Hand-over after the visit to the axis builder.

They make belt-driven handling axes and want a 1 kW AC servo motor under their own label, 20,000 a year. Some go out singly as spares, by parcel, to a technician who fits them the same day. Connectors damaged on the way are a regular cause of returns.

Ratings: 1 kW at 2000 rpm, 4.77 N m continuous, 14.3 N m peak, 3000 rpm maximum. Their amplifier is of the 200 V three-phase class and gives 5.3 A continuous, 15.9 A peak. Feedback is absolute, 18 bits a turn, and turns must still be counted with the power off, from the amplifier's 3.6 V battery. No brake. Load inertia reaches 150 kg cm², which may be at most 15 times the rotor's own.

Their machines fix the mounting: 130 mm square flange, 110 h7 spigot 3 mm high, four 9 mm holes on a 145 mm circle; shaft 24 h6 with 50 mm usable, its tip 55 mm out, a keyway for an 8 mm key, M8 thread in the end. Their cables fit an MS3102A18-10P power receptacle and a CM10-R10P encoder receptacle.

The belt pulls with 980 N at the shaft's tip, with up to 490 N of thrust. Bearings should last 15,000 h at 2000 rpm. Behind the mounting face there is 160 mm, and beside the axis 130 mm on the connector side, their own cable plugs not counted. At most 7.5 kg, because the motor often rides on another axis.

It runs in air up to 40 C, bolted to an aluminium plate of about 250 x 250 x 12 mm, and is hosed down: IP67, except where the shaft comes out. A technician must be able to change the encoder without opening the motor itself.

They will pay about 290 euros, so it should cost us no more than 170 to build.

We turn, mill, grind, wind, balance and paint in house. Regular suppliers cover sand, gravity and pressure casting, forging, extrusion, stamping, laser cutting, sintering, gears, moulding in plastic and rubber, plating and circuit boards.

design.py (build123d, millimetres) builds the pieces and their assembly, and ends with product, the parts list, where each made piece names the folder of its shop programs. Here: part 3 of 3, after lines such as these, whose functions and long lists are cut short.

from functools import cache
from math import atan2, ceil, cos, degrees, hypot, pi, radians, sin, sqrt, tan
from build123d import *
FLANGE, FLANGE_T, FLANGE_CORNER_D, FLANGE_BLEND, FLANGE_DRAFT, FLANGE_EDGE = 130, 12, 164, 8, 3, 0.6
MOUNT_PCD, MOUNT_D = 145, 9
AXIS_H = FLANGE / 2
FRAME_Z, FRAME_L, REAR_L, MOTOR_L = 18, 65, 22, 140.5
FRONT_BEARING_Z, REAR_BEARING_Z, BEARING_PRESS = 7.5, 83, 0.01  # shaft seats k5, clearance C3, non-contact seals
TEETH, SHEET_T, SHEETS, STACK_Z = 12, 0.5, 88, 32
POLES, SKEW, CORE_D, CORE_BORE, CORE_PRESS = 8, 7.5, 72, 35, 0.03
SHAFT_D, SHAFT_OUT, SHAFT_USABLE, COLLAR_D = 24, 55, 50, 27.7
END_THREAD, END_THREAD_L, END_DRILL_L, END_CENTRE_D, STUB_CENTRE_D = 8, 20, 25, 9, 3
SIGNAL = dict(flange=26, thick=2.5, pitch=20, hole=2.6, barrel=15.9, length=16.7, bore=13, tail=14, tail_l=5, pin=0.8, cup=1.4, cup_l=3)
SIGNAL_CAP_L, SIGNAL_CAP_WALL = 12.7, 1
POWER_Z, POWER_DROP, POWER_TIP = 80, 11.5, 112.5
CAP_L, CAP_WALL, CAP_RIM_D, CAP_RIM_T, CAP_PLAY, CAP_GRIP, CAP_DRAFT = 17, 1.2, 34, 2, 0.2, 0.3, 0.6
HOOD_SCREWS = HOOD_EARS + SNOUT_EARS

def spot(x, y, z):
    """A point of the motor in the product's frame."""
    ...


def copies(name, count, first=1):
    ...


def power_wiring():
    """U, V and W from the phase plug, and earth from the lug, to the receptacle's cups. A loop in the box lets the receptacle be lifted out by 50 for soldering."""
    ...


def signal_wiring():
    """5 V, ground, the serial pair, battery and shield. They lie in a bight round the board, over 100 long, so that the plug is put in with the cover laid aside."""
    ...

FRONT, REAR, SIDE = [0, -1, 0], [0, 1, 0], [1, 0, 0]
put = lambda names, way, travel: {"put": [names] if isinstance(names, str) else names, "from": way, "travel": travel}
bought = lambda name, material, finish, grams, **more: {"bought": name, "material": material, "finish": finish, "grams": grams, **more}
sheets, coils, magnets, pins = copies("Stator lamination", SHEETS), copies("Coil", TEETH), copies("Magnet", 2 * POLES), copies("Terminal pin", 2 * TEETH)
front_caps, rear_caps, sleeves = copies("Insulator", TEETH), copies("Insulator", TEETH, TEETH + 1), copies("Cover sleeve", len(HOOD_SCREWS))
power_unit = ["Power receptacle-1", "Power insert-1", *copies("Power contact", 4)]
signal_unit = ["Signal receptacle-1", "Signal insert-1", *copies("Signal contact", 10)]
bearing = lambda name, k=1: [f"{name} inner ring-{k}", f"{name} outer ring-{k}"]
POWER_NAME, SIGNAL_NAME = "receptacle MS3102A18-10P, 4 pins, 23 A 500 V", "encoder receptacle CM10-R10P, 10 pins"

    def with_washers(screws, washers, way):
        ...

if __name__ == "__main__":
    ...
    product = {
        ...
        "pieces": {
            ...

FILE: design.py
            "Encoder washer": bought("captive spring washer DIN 7980 M3", "spring steel", "nickel steel", 0.1),
            "Box washer": bought("captive toothed washer DIN 6798 A M4", "spring steel", "nickel steel", 0.2),
            "Power receptacle washer": bought("captive toothed washer DIN 6798 A M3", "spring steel", "nickel steel", 0.1),
            "Earth washer": bought("captive spring washer DIN 7980 M4", "spring steel", "nickel steel", 0.2),
            "Earth lug": bought("crimp ring terminal M4 for 1.5 mm2, earth", "copper", "tin", 0.7),
            "Power receptacle": bought(POWER_NAME, "aluminium", "#4b4d3c zinc", 26),  # its olive plating conducts
            "Power insert": bought(POWER_NAME, "PBT-GF30 V0", "#23324f plastic", 7),
            "Power contact": bought(POWER_NAME, "brass", "silver", 1.3),
            "Signal receptacle": bought(SIGNAL_NAME, "zinc", "nickel", 18),
            "Signal insert": bought(SIGNAL_NAME, "PBT-GF30 V0", "black plastic", 1.5),
            "Signal contact": bought(SIGNAL_NAME, "brass", "gold", 0.1),
            "Signal cap": bought(f"soft push-on cap for a {SIGNAL['barrel']} mm barrel, {SIGNAL_CAP_L} deep", "LDPE", "#a50f22 plastic", 0.85, flexible=True),
            "Code disc": bought("glass code disc 33 x 10 x 1, nonius tracks of 1024, 1023 and 992 lines", "glass", "clear", 2),
            "Turn magnet": bought("disc magnet SmCo 6 x 2.5, magnetised across its diameter", "samarium cobalt", "nickel", 0.6),
            "Encoder LED": bought("infrared LED iC-TL85 with collimating lens, TO-46, 850 nm 50 mA, formed legs", "steel", "nickel", 0.3),
            "Board socket": bought("socket JST GH SM06B, 6 ways", "PA6-GF30 V0", "#efe8d2 plastic", 0.3),
            "Board plug": bought("keyed plug JST GHR-06V, 6 ways", "PA6-GF30 V0", "white plastic", 0.2),
        },
        "bodies": {
            "stator": ["Frame-1"],
            "rotor": ["Shaft-1", "Rotor key-1", *copies("Rotor core", 2), *magnets, "Magnet band-1", *copies("Balance ring", 2), "Bearing circlip-1",
                      "Front bearing inner ring-1", "Rear bearing inner ring-1", *copies("Coupling hub", 2), "Coupling slider-1",
                      "Encoder spindle-1", *copies("Encoder bearing inner ring", 2), "Code disc-1", "Turn magnet-1"],
        },
        "joins": [
            *[[a, b, "weld"] for a, b in zip(sheets, sheets[1:])],  # laser seams along the stack's notches, and one that closes the chain
            *[[sheet, "Frame-1", "press"] for sheet in sheets],  # shrunk in at 180 C; the fixture is keyed in the seam notch and on the frame's dowel hole
            *[[cap, sheet, "press"] for caps, sheet in ((front_caps, sheets[1]), (rear_caps, sheets[-2])) for cap in caps],
            *[[c, cap, "tie"] for c, *caps in zip(coils, front_caps, rear_caps) for cap in caps],  # wound on, then varnished with the whole stator
            *[[p, rear_caps[k // 2], "press"] for k, p in enumerate(pins)],
            *[[p, other, "solder"] for k, p in enumerate(pins) for other in (coils[k // 2], "Link board-1")],
            ["Phase socket-1", "Link board-1", "solder"],
            ["Phase plug-1", "Phase socket-1", "press"],
            *[[name, "Shaft-1", "press"] for name in (*copies("Rotor core", 2), *copies("Balance ring", 2), "Front bearing inner ring-1", "Rear bearing inner ring-1")],
            *[[m, f"Rotor core-{k // POLES + 1}", "glue"] for k, m in enumerate(magnets)],
            *[["Magnet band-1", m, "tie"] for m in magnets],  # wound on wet and cured
            ["Bearing circlip-1", "Shaft-1", "snap"],
            ["Coupling hub-1", "Shaft-1", "glue"],  # retaining compound; the flat drives
            ["Coupling hub-2", "Encoder spindle-1", "glue"],
            *[["Coupling slider-1", name, "clamp"] for name in copies("Coupling hub", 2)],  # its prongs spring against the greased slots
            *[[f"Encoder bearing inner ring-{k}", "Encoder spindle-1", "glue"] for k in (1, 2)],  # retaining compound, cured under preload
            *[[f"Encoder bearing outer ring-{k}", "Encoder base-1", "glue"] for k in (1, 2)],
            ["Code disc-1", "Encoder spindle-1", "glue"],
            ["Turn magnet-1", "Encoder spindle-1", "glue"],
            ["Encoder LED-1", "Encoder base-1", "glue"],
            ["Encoder LED-1", "Encoder board-1", "solder"],
            ["Board socket-1", "Encoder board-1", "solder"],
            ["Board plug-1", "Board socket-1", "press"],
            *[[name, "Frame-1", "press"] for name in copies("Dowel", 2)],
            *[[name, "Encoder base-1", "press"] for name in copies("Board dowel", 2)],
            *[[name, "Encoder cover-1", "press"] for name in sleeves],
            ["Connector cap-1", "Power receptacle-1", "press"],
            ["Signal cap-1", "Signal receptacle-1", "press"],
            ["Nameplate-1", "Frame-1", "glue"],
        ],
        "joints": [{"name": "shaft", "type": "hinge", "on": "stator", "moves": "rotor", "at": spot(0, 0, FRONT_BEARING_Z), "axis": FRONT}],
        # With the magnets at 85 C, 172 turns a phase give 5.2 N m at 5.3 A and 14.7 N m at 15.9 A; rated torque at 3000 rpm takes 189 V.
        "drives": [{"joint": "shaft", "by": ["Coil-1", "Magnet-1"], "rated": 4.77, "peak": 14.3, "speed": 3000 * 6, "brake": False}],
        "tools": [{"on": "Shaft-1", "at": spot(0, 0, -SHAFT_OUT), "payload_kg": 100}],
        "stands": False,
        "mounted": ["Front shield-1"],  # bolted to the machine by its flange
        # Power: three phases of the 200 V class from the amplifier, 5.3 A rated, 15.9 A peak; receptacle pins A, B, C -> 1.25 mm2 leads U, V, W
        #   -> keyed plug -> link board -> four coils in series each -> star point on the link board.
        # Earth: pin D -> earth lead -> lug under its own screw on the rear shield's bare pad -> box and receptacle through toothed washers on bare seats.
        # Encoder: 5 V 0.15 A and a 3.6 V battery from the amplifier, the serial pair and the shield -> pins 8 and 5, 4, 1 and 2, 10 -> six wires -> keyed plug on the board,
        #   which feeds the LED through its legs. There is no brake or fan; breaker, stop circuit and overload protection are the amplifier's,
        #   which reads the board's overheat sensor.
        "cables": [*power_wiring(), *signal_wiring()],
        "order": [
            {"put": ["Frame-1"]},
            {"group": "link board", "steps": [{"put": ["Link board-1"]}, put("Phase socket-1", REAR, 5)]},
            {"group": "wound stator", "steps": [
                {"put": sheets[:1]}, *[put(sheet, REAR, 5) for sheet in sheets[1:]],
                put(front_caps, FRONT, 10), put(rear_caps, REAR, 10), *[put(copies("Slot liner", TEETH, first), REAR, 62) for first in (1, TEETH + 1)],
                put(pins, REAR, 12), {"put": coils, "in_place": "wound"}, put("@link board", REAR, 6)]},
            put("@wound stator", REAR, 70),
            put("Dowel-1", FRONT, 12), put("Dowel-2", REAR, 12),
            {"group": "rotor", "steps": [
                {"put": ["Shaft-1"]}, put("Balance ring-1", REAR, 80), put("Rotor key-1", [0, 0, -1], 12),
                put("Rotor core-1", REAR, 80), put(magnets[:POLES], REAR, 30), put("Rotor core-2", REAR, 60), put(magnets[POLES:], REAR, 30),
                put("Balance ring-2", REAR, 35), {"put": ["Magnet band-1"], "in_place": "wound"},  # then it is balanced on its bearing seats
                put(bearing("Rear bearing"), REAR, 25), put("Coupling hub-1", REAR, 10)]},
            {"group": "front end", "steps": [
                {"put": ["Front shield-1"]}, put("Front O-ring-1", REAR, 12), put(bearing("Front bearing"), FRONT, 35), put("@rotor", REAR, 90),
                put("Bearing circlip-1", FRONT, 70), put("Bearing cover-1", FRONT, 70),
                *with_washers(copies("Bearing cover screw", 4), copies("Bearing cover washer", 4), FRONT)]},
            put("@front end", FRONT, 100),
            *with_washers(copies("Front shield screw", 4), copies("Shield washer", 4), FRONT),

            {"group": "rear end", "steps": [{"put": ["Rear shield-1"]}, put("Rear O-ring-1", FRONT, 8), put("Wave washer-1", FRONT, 25)]},
            put("@rear end", REAR, 35), *with_washers(copies("Rear shield screw", 4), copies("Shield washer", 4, 5), REAR),
            # plug and lug come with their leads, which are drawn through gasket and box and soldered to the receptacle
            put("Phase plug-1", SIDE, 30), put("Earth lug-1", SIDE, 10), *with_washers(["Earth screw-1"], ["Earth washer-1"], SIDE),
            put("Box gasket-1", SIDE, 10), put("Terminal box-1", SIDE, 10), *with_washers(copies("Box screw", 2), copies("Box washer", 2), SIDE),
            put("Power gasket-1", SIDE, 10), put(power_unit, SIDE, 20), *with_washers(copies("Power receptacle screw", 4), copies("Power receptacle washer", 4), SIDE),
            {"group": "board", "steps": [{"put": ["Encoder board-1"]}, put("Board socket-1", REAR, 5)]},
            {"group": "encoder", "steps": [
                {"put": ["Encoder base-1"]}, put(copies("Board dowel", 2), REAR, 6), put(bearing("Encoder bearing", 2), FRONT, 25), put(bearing("Encoder bearing", 1), FRONT, 20),
                put("Encoder LED-1", REAR, 15), put("Encoder spindle-1", REAR, 30), put("Turn magnet-1", REAR, 5), put("Coupling hub-2", FRONT, 15),
                put("Code disc-1", REAR, 15),  # its tracks are centred under a microscope while the spindle turns in its bearings; then the glue is cured by UV
                put("@board", REAR, 8), put(copies("Board screw", 3), REAR, 10)]},  # then offsets, gains and track phases are measured and stored on the board
            put("Coupling slider-1", REAR, 12), put("@encoder", REAR, 12), *with_washers(copies("Encoder screw", 3), copies("Encoder washer", 3), REAR),
            {"group": "cover", "steps": [
                {"put": ["Encoder cover-1"]}, put(sleeves, REAR, 40), put("Cover O-ring-1", FRONT, 5),
                put("Signal gasket-1", SIDE, 5), put(signal_unit, SIDE, 12), put(copies("Signal receptacle screw", 4), SIDE, 25)]},
            put("Board plug-1", SIDE, 8), put("@cover", REAR, 38), put(copies("Encoder cover screw", len(HOOD_SCREWS)), REAR, 40),
            put("Nameplate-1", [0, 0, 1], 5), put("Connector cap-1", SIDE, 20), put("Signal cap-1", SIDE, 20),
        ],
        "show": [{"move": {"shaft": 90}, "seconds": 0.8}, {"move": {"shaft": 180}, "seconds": 0.8}, {"move": {"shaft": 1260}, "seconds": 2.4, "steady": True}, {"move": {"shaft": 0}, "seconds": 2}],
        "spec": {
            "grams": 6500, "size": [AXIS_H + POWER_TIP + CAP_WALL, SHAFT_OUT + MOTOR_L, FLANGE], "volts": 200, "watts": 1000,
            "ip": 67,  # except at the shaft passage, which has no oil seal
            "mates": [["Front shield-1", f"PCD {MOUNT_PCD}"], ["Shaft-1", f"M{END_THREAD}"]],
            "loads": [{"on": "Shaft-1", "newtons": 980, "way": [0, 0, -1], "at": spot(0, 0, -SHAFT_OUT)},
                      {"on": "Shaft-1", "newtons": 490, "way": REAR, "at": spot(0, 0, -SHAFT_OUT)}, {"joint": "shaft", "newton_metres": 14.3}],
        },
    }
